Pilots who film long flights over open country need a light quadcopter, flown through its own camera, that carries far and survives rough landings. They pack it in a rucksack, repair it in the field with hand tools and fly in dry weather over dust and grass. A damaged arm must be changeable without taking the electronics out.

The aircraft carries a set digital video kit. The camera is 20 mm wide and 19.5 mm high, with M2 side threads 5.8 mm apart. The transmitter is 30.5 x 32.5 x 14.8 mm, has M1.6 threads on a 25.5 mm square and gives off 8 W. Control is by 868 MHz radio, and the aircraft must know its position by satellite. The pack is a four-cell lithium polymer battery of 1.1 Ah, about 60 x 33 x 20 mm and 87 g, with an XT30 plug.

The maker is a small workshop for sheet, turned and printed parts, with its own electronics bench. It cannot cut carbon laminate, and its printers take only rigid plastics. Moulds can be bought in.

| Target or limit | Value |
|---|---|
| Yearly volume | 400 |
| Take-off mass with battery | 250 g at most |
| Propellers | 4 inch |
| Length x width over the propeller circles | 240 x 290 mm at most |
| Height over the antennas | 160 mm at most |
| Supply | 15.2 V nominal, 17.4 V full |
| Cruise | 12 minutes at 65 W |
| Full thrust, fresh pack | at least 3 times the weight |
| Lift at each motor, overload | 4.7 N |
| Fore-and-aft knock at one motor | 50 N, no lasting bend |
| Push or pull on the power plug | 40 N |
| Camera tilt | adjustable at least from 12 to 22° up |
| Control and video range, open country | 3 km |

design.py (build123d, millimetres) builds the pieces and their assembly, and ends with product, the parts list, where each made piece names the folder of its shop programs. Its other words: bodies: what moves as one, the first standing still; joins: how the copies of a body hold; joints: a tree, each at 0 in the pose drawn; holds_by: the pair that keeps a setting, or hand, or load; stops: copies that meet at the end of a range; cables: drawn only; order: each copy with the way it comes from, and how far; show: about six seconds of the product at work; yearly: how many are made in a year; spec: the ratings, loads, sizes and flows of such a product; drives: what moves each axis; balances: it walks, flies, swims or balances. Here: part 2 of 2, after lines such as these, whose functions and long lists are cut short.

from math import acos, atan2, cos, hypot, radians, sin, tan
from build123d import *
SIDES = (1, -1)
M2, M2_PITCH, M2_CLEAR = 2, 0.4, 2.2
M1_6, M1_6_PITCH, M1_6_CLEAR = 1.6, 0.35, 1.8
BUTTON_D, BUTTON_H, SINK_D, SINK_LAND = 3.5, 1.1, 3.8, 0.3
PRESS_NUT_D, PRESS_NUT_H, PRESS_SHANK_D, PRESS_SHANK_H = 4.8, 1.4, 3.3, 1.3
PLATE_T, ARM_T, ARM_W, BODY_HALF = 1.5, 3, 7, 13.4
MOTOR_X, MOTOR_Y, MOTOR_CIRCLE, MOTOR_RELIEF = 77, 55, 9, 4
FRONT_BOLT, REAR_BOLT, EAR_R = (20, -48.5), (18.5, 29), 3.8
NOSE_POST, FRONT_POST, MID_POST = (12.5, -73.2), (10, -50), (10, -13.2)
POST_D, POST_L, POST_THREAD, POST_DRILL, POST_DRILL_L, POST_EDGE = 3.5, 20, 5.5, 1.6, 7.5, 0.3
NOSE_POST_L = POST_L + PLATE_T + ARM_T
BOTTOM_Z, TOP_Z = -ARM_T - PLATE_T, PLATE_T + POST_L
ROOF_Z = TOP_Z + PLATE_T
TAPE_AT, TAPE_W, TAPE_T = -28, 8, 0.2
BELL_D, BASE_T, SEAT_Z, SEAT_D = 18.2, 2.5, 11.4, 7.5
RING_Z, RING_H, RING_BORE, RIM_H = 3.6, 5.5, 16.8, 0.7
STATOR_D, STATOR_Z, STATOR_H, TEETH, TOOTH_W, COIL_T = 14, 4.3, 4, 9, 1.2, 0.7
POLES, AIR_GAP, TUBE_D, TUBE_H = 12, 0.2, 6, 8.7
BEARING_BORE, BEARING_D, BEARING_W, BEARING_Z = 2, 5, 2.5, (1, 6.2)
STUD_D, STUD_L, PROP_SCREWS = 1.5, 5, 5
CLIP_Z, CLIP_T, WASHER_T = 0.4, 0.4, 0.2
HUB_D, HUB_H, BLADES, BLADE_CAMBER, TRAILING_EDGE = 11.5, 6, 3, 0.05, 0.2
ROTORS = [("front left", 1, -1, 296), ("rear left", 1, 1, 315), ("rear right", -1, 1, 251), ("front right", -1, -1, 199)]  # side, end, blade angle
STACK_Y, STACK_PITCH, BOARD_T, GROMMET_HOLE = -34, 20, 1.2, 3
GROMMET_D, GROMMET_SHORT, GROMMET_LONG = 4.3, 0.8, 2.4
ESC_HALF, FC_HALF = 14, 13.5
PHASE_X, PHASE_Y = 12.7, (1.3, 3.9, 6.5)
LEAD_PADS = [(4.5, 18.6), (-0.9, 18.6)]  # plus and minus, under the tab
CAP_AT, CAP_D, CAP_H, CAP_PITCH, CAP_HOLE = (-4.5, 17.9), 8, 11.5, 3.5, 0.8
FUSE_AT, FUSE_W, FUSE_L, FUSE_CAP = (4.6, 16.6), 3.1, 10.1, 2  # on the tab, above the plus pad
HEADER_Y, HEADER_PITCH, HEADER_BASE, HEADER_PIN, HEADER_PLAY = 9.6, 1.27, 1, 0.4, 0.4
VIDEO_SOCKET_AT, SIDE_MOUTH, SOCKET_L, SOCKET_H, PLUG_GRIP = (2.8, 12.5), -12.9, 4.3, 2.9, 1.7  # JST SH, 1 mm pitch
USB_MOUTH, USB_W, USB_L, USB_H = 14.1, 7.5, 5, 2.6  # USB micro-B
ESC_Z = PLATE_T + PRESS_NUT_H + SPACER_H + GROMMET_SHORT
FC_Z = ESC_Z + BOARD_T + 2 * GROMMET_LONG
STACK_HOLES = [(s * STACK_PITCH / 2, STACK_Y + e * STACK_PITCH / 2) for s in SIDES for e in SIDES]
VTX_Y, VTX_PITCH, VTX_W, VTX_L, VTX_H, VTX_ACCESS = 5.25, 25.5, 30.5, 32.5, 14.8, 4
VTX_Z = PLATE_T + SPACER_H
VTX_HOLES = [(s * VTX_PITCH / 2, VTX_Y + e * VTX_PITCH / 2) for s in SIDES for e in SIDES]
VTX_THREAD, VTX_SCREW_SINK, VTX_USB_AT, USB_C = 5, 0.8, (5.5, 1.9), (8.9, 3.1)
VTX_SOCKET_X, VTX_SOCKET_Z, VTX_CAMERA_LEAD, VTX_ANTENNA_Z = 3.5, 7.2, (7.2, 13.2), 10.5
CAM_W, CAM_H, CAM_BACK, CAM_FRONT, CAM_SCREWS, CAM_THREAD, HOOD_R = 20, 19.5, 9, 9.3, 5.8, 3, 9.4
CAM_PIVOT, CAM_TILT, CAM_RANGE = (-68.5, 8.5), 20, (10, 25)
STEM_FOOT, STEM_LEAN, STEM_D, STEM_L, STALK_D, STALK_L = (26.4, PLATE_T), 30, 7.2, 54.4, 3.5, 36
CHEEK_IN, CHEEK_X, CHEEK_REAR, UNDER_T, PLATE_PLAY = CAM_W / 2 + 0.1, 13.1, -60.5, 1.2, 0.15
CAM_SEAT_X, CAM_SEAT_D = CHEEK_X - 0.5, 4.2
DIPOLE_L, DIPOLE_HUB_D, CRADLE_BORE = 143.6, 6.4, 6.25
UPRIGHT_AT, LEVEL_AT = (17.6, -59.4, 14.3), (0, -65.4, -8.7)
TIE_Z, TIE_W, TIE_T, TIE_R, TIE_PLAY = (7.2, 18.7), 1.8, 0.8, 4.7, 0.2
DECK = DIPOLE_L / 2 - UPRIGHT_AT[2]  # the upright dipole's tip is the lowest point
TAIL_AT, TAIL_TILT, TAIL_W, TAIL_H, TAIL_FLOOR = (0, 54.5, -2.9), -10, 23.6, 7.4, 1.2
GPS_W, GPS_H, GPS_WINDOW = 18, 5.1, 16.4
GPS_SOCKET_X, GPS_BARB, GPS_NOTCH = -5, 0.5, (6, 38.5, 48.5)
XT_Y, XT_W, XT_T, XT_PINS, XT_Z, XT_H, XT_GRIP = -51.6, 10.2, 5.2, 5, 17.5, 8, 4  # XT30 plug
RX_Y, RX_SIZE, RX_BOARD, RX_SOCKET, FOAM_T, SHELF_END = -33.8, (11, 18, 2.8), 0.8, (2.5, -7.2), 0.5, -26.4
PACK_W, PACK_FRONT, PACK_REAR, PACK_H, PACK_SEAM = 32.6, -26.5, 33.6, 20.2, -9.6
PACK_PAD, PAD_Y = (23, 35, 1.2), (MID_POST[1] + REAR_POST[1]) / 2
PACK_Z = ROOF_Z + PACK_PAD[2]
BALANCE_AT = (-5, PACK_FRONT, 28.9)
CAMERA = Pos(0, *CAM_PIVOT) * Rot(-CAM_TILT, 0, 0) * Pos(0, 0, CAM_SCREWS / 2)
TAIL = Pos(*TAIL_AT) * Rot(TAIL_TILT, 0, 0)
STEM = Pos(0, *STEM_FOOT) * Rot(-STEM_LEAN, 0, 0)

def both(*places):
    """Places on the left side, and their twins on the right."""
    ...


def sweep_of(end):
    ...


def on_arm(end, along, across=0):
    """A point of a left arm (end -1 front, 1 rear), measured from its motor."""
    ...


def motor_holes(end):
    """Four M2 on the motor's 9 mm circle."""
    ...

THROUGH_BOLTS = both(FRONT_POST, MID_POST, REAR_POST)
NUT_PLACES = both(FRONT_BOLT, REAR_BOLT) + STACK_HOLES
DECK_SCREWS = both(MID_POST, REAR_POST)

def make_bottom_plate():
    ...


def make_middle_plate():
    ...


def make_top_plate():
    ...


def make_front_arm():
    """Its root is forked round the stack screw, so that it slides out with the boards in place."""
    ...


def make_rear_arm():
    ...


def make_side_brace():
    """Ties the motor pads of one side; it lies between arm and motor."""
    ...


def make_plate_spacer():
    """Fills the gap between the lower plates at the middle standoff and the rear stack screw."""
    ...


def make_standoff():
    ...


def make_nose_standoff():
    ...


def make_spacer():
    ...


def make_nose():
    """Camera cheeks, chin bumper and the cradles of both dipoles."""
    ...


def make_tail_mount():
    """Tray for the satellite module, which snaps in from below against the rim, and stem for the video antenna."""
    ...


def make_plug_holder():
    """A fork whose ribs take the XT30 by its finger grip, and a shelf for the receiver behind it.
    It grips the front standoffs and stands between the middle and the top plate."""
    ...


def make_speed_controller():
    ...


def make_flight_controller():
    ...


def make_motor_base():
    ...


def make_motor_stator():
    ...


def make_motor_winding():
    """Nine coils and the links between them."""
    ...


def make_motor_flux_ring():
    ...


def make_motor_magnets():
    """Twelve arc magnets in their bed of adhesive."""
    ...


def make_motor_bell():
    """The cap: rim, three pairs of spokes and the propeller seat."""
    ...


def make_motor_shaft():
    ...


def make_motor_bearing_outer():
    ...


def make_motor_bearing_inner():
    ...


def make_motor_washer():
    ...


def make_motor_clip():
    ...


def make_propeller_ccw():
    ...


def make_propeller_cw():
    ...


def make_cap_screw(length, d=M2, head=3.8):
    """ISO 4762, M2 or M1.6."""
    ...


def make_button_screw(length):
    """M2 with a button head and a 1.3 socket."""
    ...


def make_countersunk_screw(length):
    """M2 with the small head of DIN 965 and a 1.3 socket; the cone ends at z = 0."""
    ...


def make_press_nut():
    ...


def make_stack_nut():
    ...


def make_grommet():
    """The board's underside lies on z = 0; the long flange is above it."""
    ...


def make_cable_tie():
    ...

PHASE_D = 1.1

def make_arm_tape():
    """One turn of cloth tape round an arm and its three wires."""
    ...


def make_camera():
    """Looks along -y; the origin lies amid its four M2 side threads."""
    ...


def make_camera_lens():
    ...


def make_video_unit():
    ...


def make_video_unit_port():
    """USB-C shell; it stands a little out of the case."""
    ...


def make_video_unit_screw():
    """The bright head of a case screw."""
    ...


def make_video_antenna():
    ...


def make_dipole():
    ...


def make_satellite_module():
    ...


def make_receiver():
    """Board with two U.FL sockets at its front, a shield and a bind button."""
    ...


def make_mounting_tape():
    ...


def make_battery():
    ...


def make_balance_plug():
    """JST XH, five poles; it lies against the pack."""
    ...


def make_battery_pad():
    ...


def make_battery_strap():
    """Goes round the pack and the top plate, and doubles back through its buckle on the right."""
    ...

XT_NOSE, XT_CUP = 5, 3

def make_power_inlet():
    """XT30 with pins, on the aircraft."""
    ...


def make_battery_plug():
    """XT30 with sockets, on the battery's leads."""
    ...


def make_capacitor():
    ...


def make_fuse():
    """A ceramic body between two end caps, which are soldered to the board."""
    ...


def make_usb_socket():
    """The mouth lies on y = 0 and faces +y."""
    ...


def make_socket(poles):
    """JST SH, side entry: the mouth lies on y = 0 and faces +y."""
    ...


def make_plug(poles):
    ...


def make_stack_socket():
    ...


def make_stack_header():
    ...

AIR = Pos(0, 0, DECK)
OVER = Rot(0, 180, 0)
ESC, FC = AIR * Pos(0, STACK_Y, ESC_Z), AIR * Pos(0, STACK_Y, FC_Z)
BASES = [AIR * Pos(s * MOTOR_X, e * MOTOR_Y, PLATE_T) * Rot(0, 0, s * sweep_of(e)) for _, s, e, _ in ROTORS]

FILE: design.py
BELLS = [AIR * Pos(s * MOTOR_X, e * MOTOR_Y, PLATE_T) * Rot(0, 0, angle) for _, s, e, angle in ROTORS]
VIDEO_SOCKET = FC * Pos(*VIDEO_SOCKET_AT, BOARD_T)
SIDE_SOCKETS = [FC * Pos(SIDE_MOUTH, 0, BOARD_T) * Rot(0, 0, 90), FC * Pos(SIDE_MOUTH, 0, 0) * Rot(0, 0, 90) * OVER]  # receiver, satellite module
VTX = AIR * Pos(0, VTX_Y, VTX_Z)
VTX_SOCKET = VTX * Pos(VTX_SOCKET_X, -VTX_L / 2, VTX_SOCKET_Z) * Rot(0, 0, 180)
GPS_SOCKET = AIR * TAIL * Pos(GPS_SOCKET_X, -GPS_W / 2, TAIL_FLOOR + 0.3) * Rot(0, 0, 180)


def at(places, z, turn=Rot(0, 0, 0)):
    return [AIR * Pos(x, y, z) * turn for x, y in places]


def sides(z, thickness):
    """A left part, and the same part turned over for the right."""
    return [AIR * Pos(0, 0, z), AIR * Pos(0, 0, z + thickness) * OVER]


def placed(part, places, shift=0):
    return [place * Pos(0, 0, shift) * part for place in places]


if __name__ == "__main__":
    assembly = Compound(children=[
        AIR * Pos(0, 0, BOTTOM_Z) * make_bottom_plate(),  # Bottom plate-1
        AIR * make_middle_plate(),  # Middle plate-1
        AIR * Pos(0, 0, TOP_Z) * make_top_plate(),  # Top plate-1
        *placed(make_front_arm(), sides(-ARM_T, ARM_T)),  # Front arm
        *placed(make_rear_arm(), sides(-ARM_T, ARM_T)),  # Rear arm
        *placed(make_side_brace(), sides(0, PLATE_T)),  # Side brace
        *placed(make_plate_spacer(), at(both(STACK_HOLES[0]), -ARM_T)),  # Plate spacer
        *placed(make_standoff(), at(THROUGH_BOLTS, PLATE_T)),  # Standoff
        *placed(make_nose_standoff(), at(both(NOSE_POST), -ARM_T)),  # Nose standoff
        *placed(make_press_nut(), at(NUT_PLACES, PLATE_T)),  # Press nut
        *placed(make_button_screw(8), at(both(FRONT_BOLT, REAR_BOLT), BOTTOM_Z, OVER)),  # Frame screw
        *placed(make_cap_screw(8, M1_6, 3), at(VTX_HOLES, 0, OVER)),  # Video screw
        *placed(make_button_screw(10), at(THROUGH_BOLTS, BOTTOM_Z, OVER)),  # Standoff screw
        *placed(make_button_screw(22), at(STACK_HOLES, BOTTOM_Z, OVER)),  # Stack screw
        *placed(make_button_screw(7), at(both(*motor_holes(-1), *motor_holes(1)), -ARM_T, OVER)),  # Motor screw
        *placed(make_button_screw(7), at(both(NOSE_POST), BOTTOM_Z - UNDER_T, OVER)),  # Chin screw
        *placed(make_countersunk_screw(6), at(DECK_SCREWS, ROOF_Z)),  # Deck screw
        *placed(make_cap_screw(5), at(both(NOSE_POST, FRONT_POST), ROOF_Z)),  # Top screw
        AIR * make_nose(),  # Nose-1
        AIR * make_tail_mount(),  # Tail mount-1
        AIR * make_plug_holder(),  # Plug holder-1
        *placed(make_spacer(), at(VTX_HOLES, PLATE_T) + at(STACK_HOLES, PLATE_T + PRESS_NUT_H)),  # Spacer
        *placed(make_motor_base(), BASES),  # Motor base
        *placed(make_motor_stator(), BASES, STATOR_Z),  # Motor stator
        *placed(make_motor_winding(), BASES, STATOR_Z),  # Motor winding
        *placed(make_motor_bearing_outer(), [p * Pos(0, 0, z) for p in BASES for z in BEARING_Z]),  # Motor bearing outer ring
        *placed(make_motor_bearing_inner(), [p * Pos(0, 0, z) for p in BELLS for z in BEARING_Z]),  # Motor bearing inner ring
        *placed(make_motor_bell(), BELLS),  # Motor bell
        *placed(make_motor_flux_ring(), BELLS, RING_Z),  # Motor flux ring
        *placed(make_motor_magnets(), BELLS, STATOR_Z),  # Motor magnets
        *placed(make_motor_shaft(), BELLS),  # Motor shaft
        *placed(make_motor_washer(), BELLS, CLIP_Z + CLIP_T),  # Motor washer
        *placed(make_motor_clip(), BELLS, CLIP_Z),  # Motor clip
        *placed(make_propeller_ccw(), BELLS[0::2], SEAT_Z),  # Propeller CCW
        *placed(make_propeller_cw(), BELLS[1::2], SEAT_Z),  # Propeller CW
        *placed(make_cap_screw(8), [p * Pos(s * PROP_SCREWS / 2, 0, SEAT_Z + HUB_H) for p in BELLS for s in SIDES]),  # Propeller screw
        *placed(make_arm_tape(), [AIR * Pos(s * on_arm(e, TAPE_AT)[0], on_arm(e, TAPE_AT)[1]) * Rot(0, 0, s * sweep_of(e)) for _, s, e, _ in ROTORS]),  # Arm tape
        ESC * make_speed_controller(),  # Speed controller-1
        FC * make_flight_controller(),  # Flight controller-1
        *placed(make_grommet(), at(STACK_HOLES, ESC_Z) + at(STACK_HOLES, FC_Z + BOARD_T, OVER)),  # Grommet
        *placed(make_stack_nut(), at(STACK_HOLES, FC_Z + BOARD_T + GROMMET_SHORT, Rot(0, 0, 30))),  # Stack nut
        ESC * Pos(*CAP_AT, BOARD_T) * make_capacitor(),  # Capacitor-1
        ESC * Pos(*FUSE_AT, BOARD_T) * make_fuse(),  # Fuse-1
        ESC * Pos(0, HEADER_Y, BOARD_T) * make_stack_socket(),  # Stack socket-1
        FC * Pos(0, HEADER_Y, 0) * make_stack_header(),  # Stack header-1
        FC * Pos(USB_MOUTH, 0, BOARD_T) * Rot(0, 0, -90) * make_usb_socket(),  # USB socket-1
        VIDEO_SOCKET * make_socket(6),  # Video socket-1
        *placed(make_plug(6), [VIDEO_SOCKET, VTX_SOCKET]),  # Video plug
        *placed(make_socket(4), SIDE_SOCKETS),  # Serial socket
        *placed(make_plug(4), [*SIDE_SOCKETS, GPS_SOCKET]),  # Serial plug
        AIR * CAMERA * make_camera(),  # Camera-1
        AIR * CAMERA * Pos(0, 1 - CAM_FRONT, 0) * make_camera_lens(),  # Camera lens-1
        *placed(make_cap_screw(5), [AIR * CAMERA * Pos(s * CAM_SEAT_X, 0, e * CAM_SCREWS / 2) * Rot(0, s * 90, 0) for e in SIDES for s in SIDES]),  # Camera screw
        VTX * make_video_unit(),  # Video unit-1
        VTX * Pos(VTX_W / 2, *VTX_USB_AT) * make_video_unit_port(),  # Video unit port-1
        *placed(make_video_unit_screw(), at(VTX_HOLES, VTX_Z + VTX_H - VTX_SCREW_SINK)),  # Video unit case screw
        AIR * STEM * Pos(0, 0, STEM_L) * make_video_antenna(),  # Video antenna-1
        *placed(make_dipole(), [AIR * Pos(*UPRIGHT_AT), AIR * Pos(*LEVEL_AT) * Rot(0, 90, 0)]),  # Dipole antenna
        *placed(make_cable_tie(), [AIR * Pos(*UPRIGHT_AT[:2], z) for z in TIE_Z]),  # Cable tie
        AIR * Pos(0, RX_Y - 1, XT_Z) * make_mounting_tape(),  # Mounting tape-1
        AIR * Pos(0, RX_Y, XT_Z + FOAM_T) * make_receiver(),  # Receiver-1
        AIR * TAIL * Pos(0, 0, TAIL_FLOOR) * make_satellite_module(),  # Satellite module-1
        AIR * Pos(0, XT_Y, XT_Z) * make_power_inlet(),  # Power inlet-1
        AIR * Pos(0, XT_Y, XT_Z + XT_H) * make_battery_plug(),  # Battery plug-1
        AIR * Pos(0, PAD_Y, ROOF_Z) * make_battery_pad(),  # Battery pad-1
        AIR * Pos(0, PAD_Y, 0) * make_battery_strap(),  # Battery strap-1
        AIR * Pos(0, 0, PACK_Z) * make_battery(),  # Battery-1
        AIR * Pos(*BALANCE_AT) * make_balance_plug(),  # Balance plug-1
    ])


def copies(name, *numbers):
    """Names of copies: the numbers given, or 1 to n for a single count."""
    return [f"{name}-{k}" for k in (range(1, numbers[0] + 1) if len(numbers) == 1 else numbers)]


def made(folder, material, finish):
    return {"folder": folder, "material": material, "finish": finish}


def bought(name, material, finish, grams, *threads, d=M2, pitch=M2_PITCH, **more):
    """Threads are (male, from, to)."""
    listed = [{"male": male, "d": d, "pitch": pitch, "from": list(a), "to": list(b)} for male, a, b in threads]
    return {"bought": name, "material": material, "finish": finish, "grams": grams, **({"threads": listed} if listed else {}), **more}


def button(length):
    return bought(f"button head socket screw M2x{length}, 10.9, nylon patch", "steel", "blackened steel", round(0.05 + 0.02 * length, 2), (True, (0, 0, 0), (0, 0, -length)))


def tapped(length):
    return [{"male": False, "d": M2, "pitch": M2_PITCH, "from": [0, 0, a], "to": [0, 0, b]} for a, b in ((0, POST_THREAD), (length, length - POST_THREAD))]


def lead(d, finish, *points):
    """A cable through points (x, y, z, direction) of the airframe; a fifth item names a body that moves."""
    return {"d": d, "finish": finish, "through": [[p[4] if len(p) > 4 else "airframe", [p[0], p[1], p[2] + DECK], list(p[3])] for p in points]}


def phase_wire(side, end, k):
    """One of a motor's three wires: along the arm, and in a free bow onto its pad, where an iron reaches it from the side.
    The rear ones are tucked from outside into the gap between the lower plates."""
    off, low = (k - 1) * (PHASE_D + 0.05), PHASE_D / 2 + 0.05
    way = (-cos(radians(sweep_of(end))), -sin(radians(sweep_of(end))), 0)
    y, z = STACK_Y + end * PHASE_Y[k], ESC_Z + BOARD_T + PHASE_D / 2
    points = [(*on_arm(end, -4.4, off), PLATE_T + BASE_T + 0.6, way), (*on_arm(end, -7, off), PLATE_T + BASE_T + 0.2, (*way[:2], -0.3)),
              (*on_arm(end, -18, off), low, way), (*on_arm(end, TAPE_AT - TAPE_W, off), low, way)]
    if end < 0:
        points += [(*on_arm(end, -47, off), low, way), (22, -43.6 - 1.3 * off, 2.9, (-1, 0.9, 0.7))]
    else:
        out, gap = [(1.05, -1.5), (0, -2.1), (0, -0.9)][k]
        points += [(*on_arm(end, -52, off), low, way), (24.5, 24.8 + 1.5 * off, low, (-0.7, -0.8, -0.1)), (15.5 + out, VTX_Y + VTX_PITCH / 2 - 1, gap, (-0.4, -1, 0)),
                   (11.6 + out, VTX_Y, gap, AHEAD), (15.4 + out, VTX_Y - VTX_PITCH / 2, gap, (0.1, -1, 0)), (15.4 + 1.5 * out, -15, gap, AHEAD),
                   (18.3 + out / 2, y + 3.2, 3.6, (0.1, -0.8, 1))]
    points += [(ESC_HALF + 0.4, y, z, RIGHT), (PHASE_X - 0.5, y, z, RIGHT)]
    return lead(PHASE_D, "black rubber", *[(side * x, y, z, (side * u, v, w)) for x, y, z, (u, v, w) in points])


def pigtail(side, pad, finish):
    """A 16 AWG lead from the XT30, in a slack bend and along the underside of the speed controller to its pad."""
    x, d = side * XT_PINS / 2, 2.4
    return lead(d, finish, (x, XT_Y, XT_Z - XT_CUP, BELOW), (x, XT_Y, 10.6, BELOW), (x, XT_Y + 7.4, 3.2, BEHIND), (x, STACK_Y, 3.2, BEHIND),
                (pad[0], STACK_Y + pad[1] - 3, ESC_Z - d / 2, BEHIND), (pad[0], STACK_Y + pad[1], ESC_Z - d / 2, BEHIND))


def video_wire(pole, colour):
    """One of six, in a loop that lets the plug be drawn from the video unit."""
    start, end = STACK_Y + VIDEO_SOCKET_AT[1] + PLUG_GRIP, VTX_FRONT - PLUG_GRIP
    first, x, r, z = VIDEO_SOCKET_AT[0] + pole, VTX_SOCKET_X + pole, (end - start) / 4, VTX_Z + VTX_SOCKET_Z + SOCKET_H / 2
    return lead(0.55, f"{colour} rubber", (first, start, SOCKET_Z[0], BEHIND), (first, start + r, SOCKET_Z[0] + r, ABOVE), (first, start + r, 18, ABOVE),
                ((first + x) / 2, start + 2 * r, 18 + r, (0.2, 1, 0)), (x, end - r, 18, BELOW), (x, end - r, z + r, BELOW), (x, end, z, BEHIND))


def four_wires(*points):
    """Supply, ground and a serial port, two by two along one way."""
    wires = []
    for colour, across, up in (("red", 0.3, 0.3), ("black", -0.3, 0.3), ("white", 0.3, -0.3), ("yellow", -0.3, -0.3)):
        planes = [Plane(p[:3], x_dir=(-p[3][1], p[3][0], 0), z_dir=tuple(p[3])) for p in points]
        wires.append(lead(0.55, f"{colour} rubber", *[(*plane.from_local_coords((across, up)), p[3]) for plane, p in zip(planes, points)]))
    return wires


def on(frame, point, way):
    """A point and a direction of a tilted frame, in the airframe."""
    start = (frame * Pos(*point)).position
    return (*start, tuple((frame * Pos(*point) * Pos(*way)).position - start))


SHEET, RED = ("aluminium 7075-T6", "black anodised"), "#ee3d48 plastic"
MOTOR = "brushless outrunner motor 1404, 2300 KV, 17.4 V, 9 A peak, shaft 1.5"
PROPELLER = "three-blade propeller 4 x 4, T-mount, balanced"
CAMERA_UNIT = "HD FPV camera 20 x 19.5 with coaxial lead"
VIDEO_UNIT = "digital HD video transmitter 5.8 GHz, 7.4 to 26.4 V, 8 W"
PACK = "lithium polymer battery 4S 15.2 V 1.1 Ah 60C with balance lead"
STATOR_PARTS, ROTOR_PARTS = ["Motor base", "Motor stator", "Motor winding"], ["Motor bell", "Motor flux ring", "Motor magnets", "Motor shaft", "Motor washer", "Motor clip"]
PROPELLERS = ["Propeller CCW-1", "Propeller CW-1", "Propeller CCW-2", "Propeller CW-2"]
ABOVE, BELOW, LEFT, RIGHT, AHEAD, BEHIND = [0, 0, 1], [0, 0, -1], [1, 0, 0], [-1, 0, 0], [0, -1, 0], [0, 1, 0]
SOCKET_Z = (FC_Z + BOARD_T + SOCKET_H / 2, FC_Z - SOCKET_H / 2)
RX_Z, RX_LEAD_Y = XT_Z + FOAM_T + RX_BOARD, RX_Y + RX_SOCKET[1] - 1
VTX_FRONT = VTX_Y - VTX_L / 2


def rotor(k):
    return [f"{name}-{k}" for name in ROTOR_PARTS] + copies("Motor bearing inner ring", 2 * k - 1, 2 * k)


def motor(k):
    return [f"{name}-{k}" for name in STATOR_PARTS] + copies("Motor bearing outer ring", 2 * k - 1, 2 * k) + rotor(k)


def put(names, way=None, travel=30, **more):
    return {"put": [names] if isinstance(names, str) else names, **({"from": list(way), "travel": travel} if way else {}), **more}


product = {
    "name": "FPV quadcopter drone, 4 inch long range",
    "yearly": 400,
    "pieces": {
        "Bottom plate": made("bottom_plate", *SHEET),
        "Middle plate": made("middle_plate", *SHEET),
        "Top plate": made("top_plate", *SHEET),
        "Front arm": made("front_arm", *SHEET),
        "Rear arm": made("rear_arm", *SHEET),
        "Side brace": made("side_brace", *SHEET),
        "Plate spacer": made("plate_spacer", *SHEET),
        "Standoff": {**made("standoff", "aluminium 6061-T6", "red anodised"), "threads": tapped(POST_L)},
        "Nose standoff": {**made("nose_standoff", "aluminium 6061-T6", "red anodised"), "threads": tapped(NOSE_POST_L)},
        "Nose": made("nose", "TPU", RED),
        "Tail mount": made("tail_mount", "TPU", RED),
        "Plug holder": made("plug_holder", "PETG", RED),
        "Spacer": made("spacer", "ASA", RED),
        "Propeller CCW": bought(f"{PROPELLER}, anticlockwise", "PC", "clear", 2),
        "Propeller CW": bought(f"{PROPELLER}, clockwise", "PC", "clear", 2),
        "Speed controller": made("speed_controller", "FR4", "#14688e plastic"),
        "Flight controller": made("flight_controller", "FR4", "#14688e plastic"),
        "Motor base": bought(MOTOR, "aluminium 7075", "black anodised", 0.8, *[(False, (*p, 0), (*p, BASE_T)) for p in [tuple(l.position)[:2] for l in PolarLocations(MOTOR_CIRCLE / 2, 4, 45)]]),
        "Motor stator": bought(MOTOR, "silicon steel", "#1f7a3c paint", 2.0),
        "Motor winding": bought(MOTOR, "copper", "copper", 1.5),
        "Motor bearing outer ring": bought(MOTOR, "bearing steel", "steel", 0.13),
        "Motor bearing inner ring": bought(MOTOR, "bearing steel", "steel", 0.07),
        "Motor bell": bought(MOTOR, "aluminium 7075", "black anodised", 0.7, *[(False, (s * PROP_SCREWS / 2, 0, SEAT_Z), (s * PROP_SCREWS / 2, 0, TUBE_H + 0.6)) for s in SIDES]),
        "Motor flux ring": bought(MOTOR, "steel", "#5b92cf paint", 1.7),
        "Motor magnets": bought(MOTOR, "NdFeB", "nickel", 1.5),
        "Motor shaft": bought(MOTOR, "stainless steel", "steel", 0.35),
        "Motor washer": bought(MOTOR, "brass", "brass", 0.006),
        "Motor clip": bought(MOTOR, "spring steel", "blackened steel", 0.03),
        "Frame screw": button(8),
        "Standoff screw": button(10),
        "Stack screw": button(22),
        "Motor screw": button(7),
        "Chin screw": button(7),
        "Deck screw": bought("countersunk socket screw M2x6, head 3.8, 10.9, nylon patch", "steel", "blackened steel", 0.15, (True, (0, 0, (M2 - SINK_D) / 2), (0, 0, SINK_LAND - 6))),
        "Video screw": {"bought": "ISO4762 M1.6x8, nylon patch", "finish": "blackened steel"},
        "Top screw": {"bought": "ISO4762 M2x5, nylon patch", "finish": "blackened steel"},
        "Camera screw": {"bought": "ISO4762 M2x5, nylon patch", "finish": "blackened steel"},
        "Propeller screw": {"bought": "ISO4762 M2x8, nylon patch", "finish": "steel"},
        "Press nut": bought("knurled press nut M2 for 1.5 mm sheet", "stainless steel", "stainless steel", 0.2, (False, (0, 0, PRESS_NUT_H), (0, 0, -PRESS_SHANK_H))),
        "Stack nut": bought("nylon hexagon nut M2", "PA6", "black plastic", 0.02, (False, (0, 0, 0), (0, 0, 1.6))),
        "Grommet": bought("silicone damping grommet M2 for a 3 mm hole", "silicone", "#f3c53a rubber", 0.05),
        "Cable tie": bought("cable tie 1.8 x 71, nylon, 35 N", "pa66", "black plastic", 0.08, flexible=True),
        "Arm tape": bought("cloth harness tape, 8 mm", "fabric", "#232325 rubber", 0.04, flexible=True),
        "Capacitor": bought("low-ESR electrolytic capacitor 330 uF 35 V, 8 x 11.5", "aluminium", "black plastic", 0.9),
        "Fuse": bought("surface-mount fuse 40 A, 32 V DC or more, 10.1 x 3.1 x 3.1", "ceramic", "#e6e4e4 paint", 0.3),
        "Stack socket": bought("pin socket 2 x 4, 1.27 mm", "PA6", "black plastic", 0.1),
        "Stack header": bought("pin header 2 x 4, 1.27 mm", "PA6", "black plastic", 0.08),
        "USB socket": bought("USB micro-B socket, surface mount", "stainless steel", "chrome", 0.2),
        "Video socket": bought("JST SH socket, 6 poles", "PA6", "#efe9df plastic", 0.12),
        "Video plug": bought("JST SH plug, 6 poles, on its lead", "PA6", "#efe9df plastic", 0.08),
        "Serial socket": bought("JST SH socket, 4 poles", "PA6", "#efe9df plastic", 0.09),
        "Serial plug": bought("JST SH plug, 4 poles, on its lead", "PA6", "#efe9df plastic", 0.06),
        "Camera": bought(CAMERA_UNIT, "PC", "#232325 plastic", 7.8, *[(False, (s * CAM_W / 2, 0, e * CAM_SCREWS / 2), (s * (CAM_W / 2 - CAM_THREAD), 0, e * CAM_SCREWS / 2)) for s in SIDES for e in SIDES]),
        "Camera lens": bought(CAMERA_UNIT, "glass", "#55575c plastic", 0.3),
        "Video unit": bought(VIDEO_UNIT, "aluminium", "#2e2e30 paint", 27.6, *[(False, (x, y - VTX_Y, 0), (x, y - VTX_Y, VTX_THREAD)) for x, y in VTX_HOLES], d=M1_6, pitch=M1_6_PITCH),
        "Video unit port": bought(VIDEO_UNIT, "stainless steel", "chrome", 0.3),
        "Video unit case screw": bought(VIDEO_UNIT, "stainless steel", "chrome", 0.03),
        "Video antenna": bought("5.8 GHz video antenna with coaxial lead", "ABS", "black plastic", 3),
        "Dipole antenna": bought("868 MHz T dipole antenna with coaxial lead", "PVC", "#262628 plastic", 3.4),
        "Receiver": bought("868 MHz diversity radio receiver module, 5 V", "FR4", "black plastic", 1.2),
        "Mounting tape": bought("double-sided foam tape 0.5 mm", "foam", "black rubber", 0.05),
        "Satellite module": bought("GNSS receiver module 18 x 18 with patch antenna, 5 V", "ceramic", "#e6e4e4 paint", 4.9),
        "Power inlet": bought("XT30 plug, male, 20 A, 40 A peak", "PA6", "#f0b800 plastic", 0.7),
        "Battery plug": bought("XT30 plug, female, 20 A, 40 A peak", "PA6", "#ecd070 plastic", 0.8),
        "Battery pad": bought("self-adhesive grip pad 23 x 35", "silicone", "black rubber", 1.1),
        "Battery strap": bought("hook and loop battery strap 12 x 150 with buckle, 200 N", "polyester webbing", "#c3aed0 plastic", 1.3, flexible=True),
        "Battery": bought(PACK, "lithium polymer cells in shrink wrap", "#c3aed0 plastic", 87),
        "Balance plug": bought(PACK, "PA6", "#efe9df plastic", 0.4),
    },
    "bodies": {
        "airframe": ["Bottom plate-1"],
        **{f"{name} rotor": rotor(k) + [PROPELLERS[k - 1]] + copies("Propeller screw", 2 * k - 1, 2 * k) for k, (name, *_) in enumerate(ROTORS, 1)},
        "camera": ["Camera-1", "Camera lens-1"] + copies("Camera screw", 4),
    },
    "joins": [
        *[[nut, "Middle plate-1", "press"] for nut in copies("Press nut", 8)],
        *[[f"Arm tape-{k}", arm_name, "glue"] for k, arm_name in enumerate(["Front arm-1", "Rear arm-1", "Rear arm-2", "Front arm-2"], 1)],
        *[[part, "Speed controller-1", "solder"] for part in ("Capacitor-1", "Fuse-1", "Stack socket-1")],
        *[[part, "Flight controller-1", "solder"] for part in ("Stack header-1", "USB socket-1", "Video socket-1", "Serial socket-1", "Serial socket-2")],
        *[[f"{kind} plug-{k}", socket, "press"] for kind, k, socket in (  # plugged in by hand
            ("Video", 1, "Video socket-1"), ("Video", 2, "Video unit-1"), ("Serial", 1, "Serial socket-1"), ("Serial", 2, "Serial socket-2"), ("Serial", 3, "Satellite module-1"))],
        *[[part, "Nose-1", "press"] for part in copies("Dipole antenna", 2) + copies("Nose standoff", 2)],
        *[[part, "Tail mount-1", "press"] for part in ["Video antenna-1", *copies("Standoff", 5, 6)]],
        *[[part, "Plug holder-1", "press"] for part in copies("Standoff", 2)],
        *[[tie, "Nose-1", "tie"] for tie in copies("Cable tie", 2)],
        ["Satellite module-1", "Tail mount-1", "snap"],
        ["Mounting tape-1", "Plug holder-1", "glue"], ["Receiver-1", "Mounting tape-1", "glue"], ["Battery pad-1", "Top plate-1", "glue"],
        ["Battery plug-1", "Power inlet-1", "press"],  # held by its sprung contacts, and pulled after each flight
        ["Battery strap-1", "Battery-1", "tie"], ["Battery strap-1", "Top plate-1", "tie"],
    ],
    "joints": [
        *[{"name": f"{name} rotor", "type": "hinge", "on": "airframe", "moves": f"{name} rotor", "at": [s * MOTOR_X, e * MOTOR_Y, DECK + PLATE_T + STATOR_Z], "axis": ABOVE}
          for name, s, e, _ in ROTORS],
        {"name": "camera tilt", "type": "hinge", "on": "airframe", "moves": "camera", "at": [0, CAM_PIVOT[0], DECK + CAM_PIVOT[1]], "axis": RIGHT,
         "range": [a - CAM_TILT for a in CAM_RANGE], "holds_by": ["Camera screw-1", "Nose-1"]},
    ],
    "stops": [{"joint": "camera tilt", "at": a - CAM_TILT, "between": ["Camera screw-1", "Nose-1"]} for a in CAM_RANGE],
    # 2300 rpm/V gives 4.15 mN m an ampere: 3.6 A lasting, 8 A at the peak torque, which these propellers take at 20,000 rpm and 3 N of lift each.
    # With 0.88 ohm that is full throttle on a fresh pack (15.7 V under load); one motor alone reaches 9 A. Hovering takes 9,600 rpm and 1.8 A.
    "drives": [{"joint": f"{name} rotor", "by": [f"Motor stator-{k}", f"Motor magnets-{k}"], "rated": 0.015, "peak": 0.033, "speed": 120000, "brake": False}
               for k, (name, *_) in enumerate(ROTORS, 1)],
    "balances": True,  # it flies; set down, it leans over on its springy upright dipole, so it is launched from the hand

    # Rails: VBAT 15.2 V (17.4 full), 40 A peak, from the pack by XT30 and 16 AWG leads to the speed controller's two shunts and planes;
    #   there 10 V 70 mA from a regulator for the gate drivers, and 3.3 V 55 mA from that for the four processors; VBAT 1 A by the stack header
    #   to the flight controller; there 5 V 2 A from a step-down converter, 4.5 V from that or USB through diodes, and 3.3 V 600 mA from the 4.5 V.
    # Motors: each on its own three-phase bridge, 10 A peak, by three 24 AWG wires; position from back-EMF; no brakes or encoders.
    # Video unit: VBAT 0.6 A and a serial port by the six-wire lead; camera and antenna by coaxial leads.
    # Receiver and satellite module: 4.5 V 0.1 A and a serial port each, by four-wire leads. Gyro and barometer are on the flight controller.
    # Stop: the radio's disarm switch, or loss of link, shuts the bridges; pulling the XT30 isolates everything.
    # Protection: flight packs have no fuse or cut-out; a 40 A fuse on the speed controller follows the plus pad. The speed controller cuts a stalled motor, and its clamp holds surges to 29 V, which all
    #   on VBAT there bears. The flight controller holds the shunts' current to 40 A and warns of a low pack.
    # Heat: the speed controller loses 2.5 W at the motors' lasting current and 8 W in a burst, to the air above it and through the windows below.
    "cables": [
        *[phase_wire(s, e, k) for _, s, e, _ in ROTORS for k in range(3)],
        lead(3, "red rubber", (8.5, -23.4, PACK_Z + PACK_H - 0.6, (0, -1, 0.7)), (8, -30, 46, (-0.15, -1, -0.1)), (4.2, -46, 39.5, (-0.25, -0.8, -0.7)),
             (XT_PINS / 2, XT_Y, XT_Z + XT_H + XT_GRIP - 1, BELOW)),
        lead(3, "black rubber", (-8.5, -23.8, PACK_Z + PACK_H - 0.6, (0, -1, 0.7)), (-8, -31, 46, (0.15, -1, -0.15)), (-3.6, -46.5, 39, (0.25, -0.8, -0.8)),
             (-XT_PINS / 2, XT_Y, XT_Z + XT_H + XT_GRIP - 1, BELOW)),
        *[lead(0.8, f"{colour} rubber", (5 - 1.6 * k, PACK_FRONT + 0.2, PACK_Z + 0.5, (-1, -1, -0.3)),
               (BALANCE_AT[0] + 5 - 2.5 * k, BALANCE_AT[1] - 2, BALANCE_AT[2] - 2.5, (-0.8, 0, 0.6))) for k, colour in enumerate(["red"] * 4 + ["black"])],
        pigtail(1, LEAD_PADS[0], "red rubber"),
        pigtail(-1, LEAD_PADS[1], "black rubber"),
        *[video_wire(2.5 - k, colour) for k, colour in enumerate(("red", "black", "white", "grey", "brown", "yellow"))],
        lead(1.4, "black rubber", (*on(CAMERA, (3, CAM_BACK, -1), BEHIND), "camera"), (5, -52.5, 9.8, (0.1, 0.75, 1)), (5.6, -47.6, 14.9, (0.2, 1, 0.3)),
             (7.4, -38.5, 16.2, (0.1, 1, 0.25)), (7.4, -28, VTX_Z + VTX_CAMERA_LEAD[1], BEHIND), (VTX_CAMERA_LEAD[0], VTX_FRONT, VTX_Z + VTX_CAMERA_LEAD[1], BEHIND)),
        lead(1.2, "black rubber", on(STEM, (0, 0, STEM_L - STALK_L), BELOW), (0, 31, VTX_Z + VTX_ANTENNA_Z + 0.4, AHEAD), (0, VTX_FRONT + VTX_L, VTX_Z + VTX_ANTENNA_Z, AHEAD)),
        *[lead(0.6, f"{colour} rubber", (SIDE_MOUTH - PLUG_GRIP, STACK_Y + k - 1.5, SOCKET_Z[0], RIGHT), (-16.5, STACK_Y + k - 1.5, SOCKET_Z[0], RIGHT),
               (-18.4, STACK_Y + k - 1.5, (SOCKET_Z[0] + RX_Z + 0.3) / 2, ABOVE), (-16.5, STACK_Y + k - 1.5, RX_Z + 0.3, LEFT), (-4, STACK_Y + k - 1.5, RX_Z + 0.3, LEFT))
          for k, colour in enumerate(("red", "black", "white", "yellow"))],
        # The satellite module's lead runs between the standoffs, over the video unit, where no propeller can reach it.
        *four_wires((SIDE_MOUTH - PLUG_GRIP, STACK_Y, SOCKET_Z[1], RIGHT), (-18.7, STACK_Y + 4.5, 13.8, (0, 1, 0.8)), (-13.5, -24.6, 19.4, (1, 0.5, 0.4)),
                    (-5.5, -16, TOP_Z - 1.5, (0.15, 1, 0)), (-4.8, 22, TOP_Z - 1.5, BEHIND), (-4.9, 29, 16.5, (0, 1, -1)),
                    on(TAIL, (GPS_SOCKET_X, -17.4, TAIL_H + 1.2), (0, 1, -1.1)), on(TAIL, (GPS_SOCKET_X, -GPS_W / 2 - PLUG_GRIP, TAIL_FLOOR + 0.3 + SOCKET_H / 2), BEHIND)),
        # The dipoles' leads are plugged onto the receiver from above, after the dipoles are in their cradles and before the top plate goes on.
        lead(1, "black rubber", (UPRIGHT_AT[0] - 2.8, UPRIGHT_AT[1] + 1.5, UPRIGHT_AT[2], (-0.88, 0.47, 0)), (9.5, -54.6, 13.2, (-1, 0.3, -0.5)),
             (3.8, -54.2, 11.8, (-1, 0.1, 0)), (0.55, -50.6, 13.6, (0, 1, 0.6)), (0.9, -46.6, 16.4, (0.2, 1, 1)), (RX_SOCKET[0], RX_LEAD_Y, RX_Z + 1.2, (0.2, 1, 0.1))),
        lead(1, "black rubber", (0, LEVEL_AT[1] + DIPOLE_HUB_D / 2, LEVEL_AT[2], BEHIND), (-0.5, -56.6, -3.5, (0, 0.2, 1)), (-0.55, -54.6, 7, (0, 0.3, 1)),
             (-0.55, -50.6, 13.2, (0, 1, 0.9)), (-0.9, -46.6, 16.4, (-0.2, 1, 1)), (-RX_SOCKET[0], RX_LEAD_Y, RX_Z + 1.2, (-0.2, 1, 0.1))),
    ],
    "order": [
        put("Bottom plate-1"),
        put(copies("Front arm", 2) + copies("Rear arm", 2) + copies("Plate spacer", 2), ABOVE),
        {"group": "middle deck", "steps": [put("Middle plate-1"), put(copies("Press nut", 8), ABOVE), put(copies("Spacer", 4), ABOVE),
                                           put(["Video unit-1", "Video unit port-1", *copies("Video unit case screw", 4)], ABOVE), put(copies("Video screw", 4), BELOW)]},
        put("@middle deck", ABOVE),
        put(copies("Frame screw", 4), BELOW),
        put(copies("Standoff", 6), ABOVE),
        put(copies("Standoff screw", 6) + copies("Stack screw", 4), BELOW),
        put(copies("Side brace", 2), ABOVE),
        *[put(motor(k), ABOVE) for k in range(1, 5)],
        put(copies("Motor screw", 16), BELOW),
        put(copies("Arm tape", 4), in_place="wound"),
        put(copies("Spacer", 5, 6, 7, 8), ABOVE),
        {"group": "power board", "steps": [put("Speed controller-1"), put(["Capacitor-1", "Fuse-1", "Stack socket-1"], ABOVE), put(copies("Grommet", 4), ABOVE)]},
        put("@power board", ABOVE),
        {"group": "control board", "steps": [put("Flight controller-1"), put(["USB socket-1", "Video socket-1", "Serial socket-1"], ABOVE),
                                             put(["Stack header-1", "Serial socket-2"], BELOW), put(copies("Grommet", 5, 6, 7, 8), BELOW), put("Video plug-1", BEHIND)]},
        put("@control board", ABOVE),
        put(copies("Stack nut", 4), ABOVE),
        put(copies("Serial plug", 2), RIGHT),
        put("Video plug-2", path=[[0, -3.2, 0], [0, 0, 30]]),
        {"group": "shelf", "steps": [put("Plug holder-1"), put("Mounting tape-1", ABOVE), put("Receiver-1", ABOVE)]},
        put("@shelf", ABOVE, 40),
        put("Power inlet-1", AHEAD),  # it hangs on the leads that were soldered to the speed controller on the bench
        put("Nose-1", AHEAD),
        put(copies("Nose standoff", 2), ABOVE),
        put(copies("Chin screw", 2), BELOW),
        put(["Camera-1", "Camera lens-1"], ABOVE),
        put(copies("Camera screw", 1, 3), LEFT),
        put(copies("Camera screw", 2, 4), RIGHT),
        put("Dipole antenna-1", ABOVE, 90),
        put("Dipole antenna-2", RIGHT, 90),
        put(copies("Cable tie", 2), in_place="tied"),
        {"group": "tail", "steps": [put("Tail mount-1"), put("Satellite module-1", on(TAIL, (0, 0, 0), BELOW)[3]),
                                    put("Serial plug-3", path=[list(on(TAIL, (0, 0, 0), way)[3]) for way in ((0, -3.2, 0), (0, 0, 12))]),
                                    put("Video antenna-1", on(STEM, (0, 0, 0), ABOVE)[3], 50)]},
        put("@tail", ABOVE),
        put("Top plate-1", ABOVE, 70),
        put(copies("Top screw", 4) + copies("Deck screw", 4), ABOVE),
        put(PROPELLERS, ABOVE),
        put(copies("Propeller screw", 8), ABOVE),
        put("Battery pad-1", ABOVE),
        put(["Battery-1", "Balance plug-1"], ABOVE, 50),
        put("Battery strap-1", in_place="tied"),
        put("Battery plug-1", ABOVE),
    ],
    "show": [
        {"move": {"camera tilt": CAM_RANGE[0] - CAM_TILT}, "seconds": 0.6},
        {"move": {"camera tilt": CAM_RANGE[1] - CAM_TILT}, "seconds": 0.7},
        {"move": {f"{name} rotor": -s * e * 360 for name, s, e, _ in ROTORS}, "seconds": 1.5},
        {"move": {f"{name} rotor": -s * e * 3600 for name, s, e, _ in ROTORS}, "seconds": 3.5, "steady": True},
    ],
    "spec": {"grams": 250, "volts": 15.2, "watts": 65, "run_hours": 0.2,
             "loads": [*[{"on": base, "newtons": 4.7, "way": ABOVE} for base in copies("Motor base", 4)], *[{"on": "Power inlet-1", "newtons": 40, "way": way} for way in (BELOW, ABOVE)]]},
}
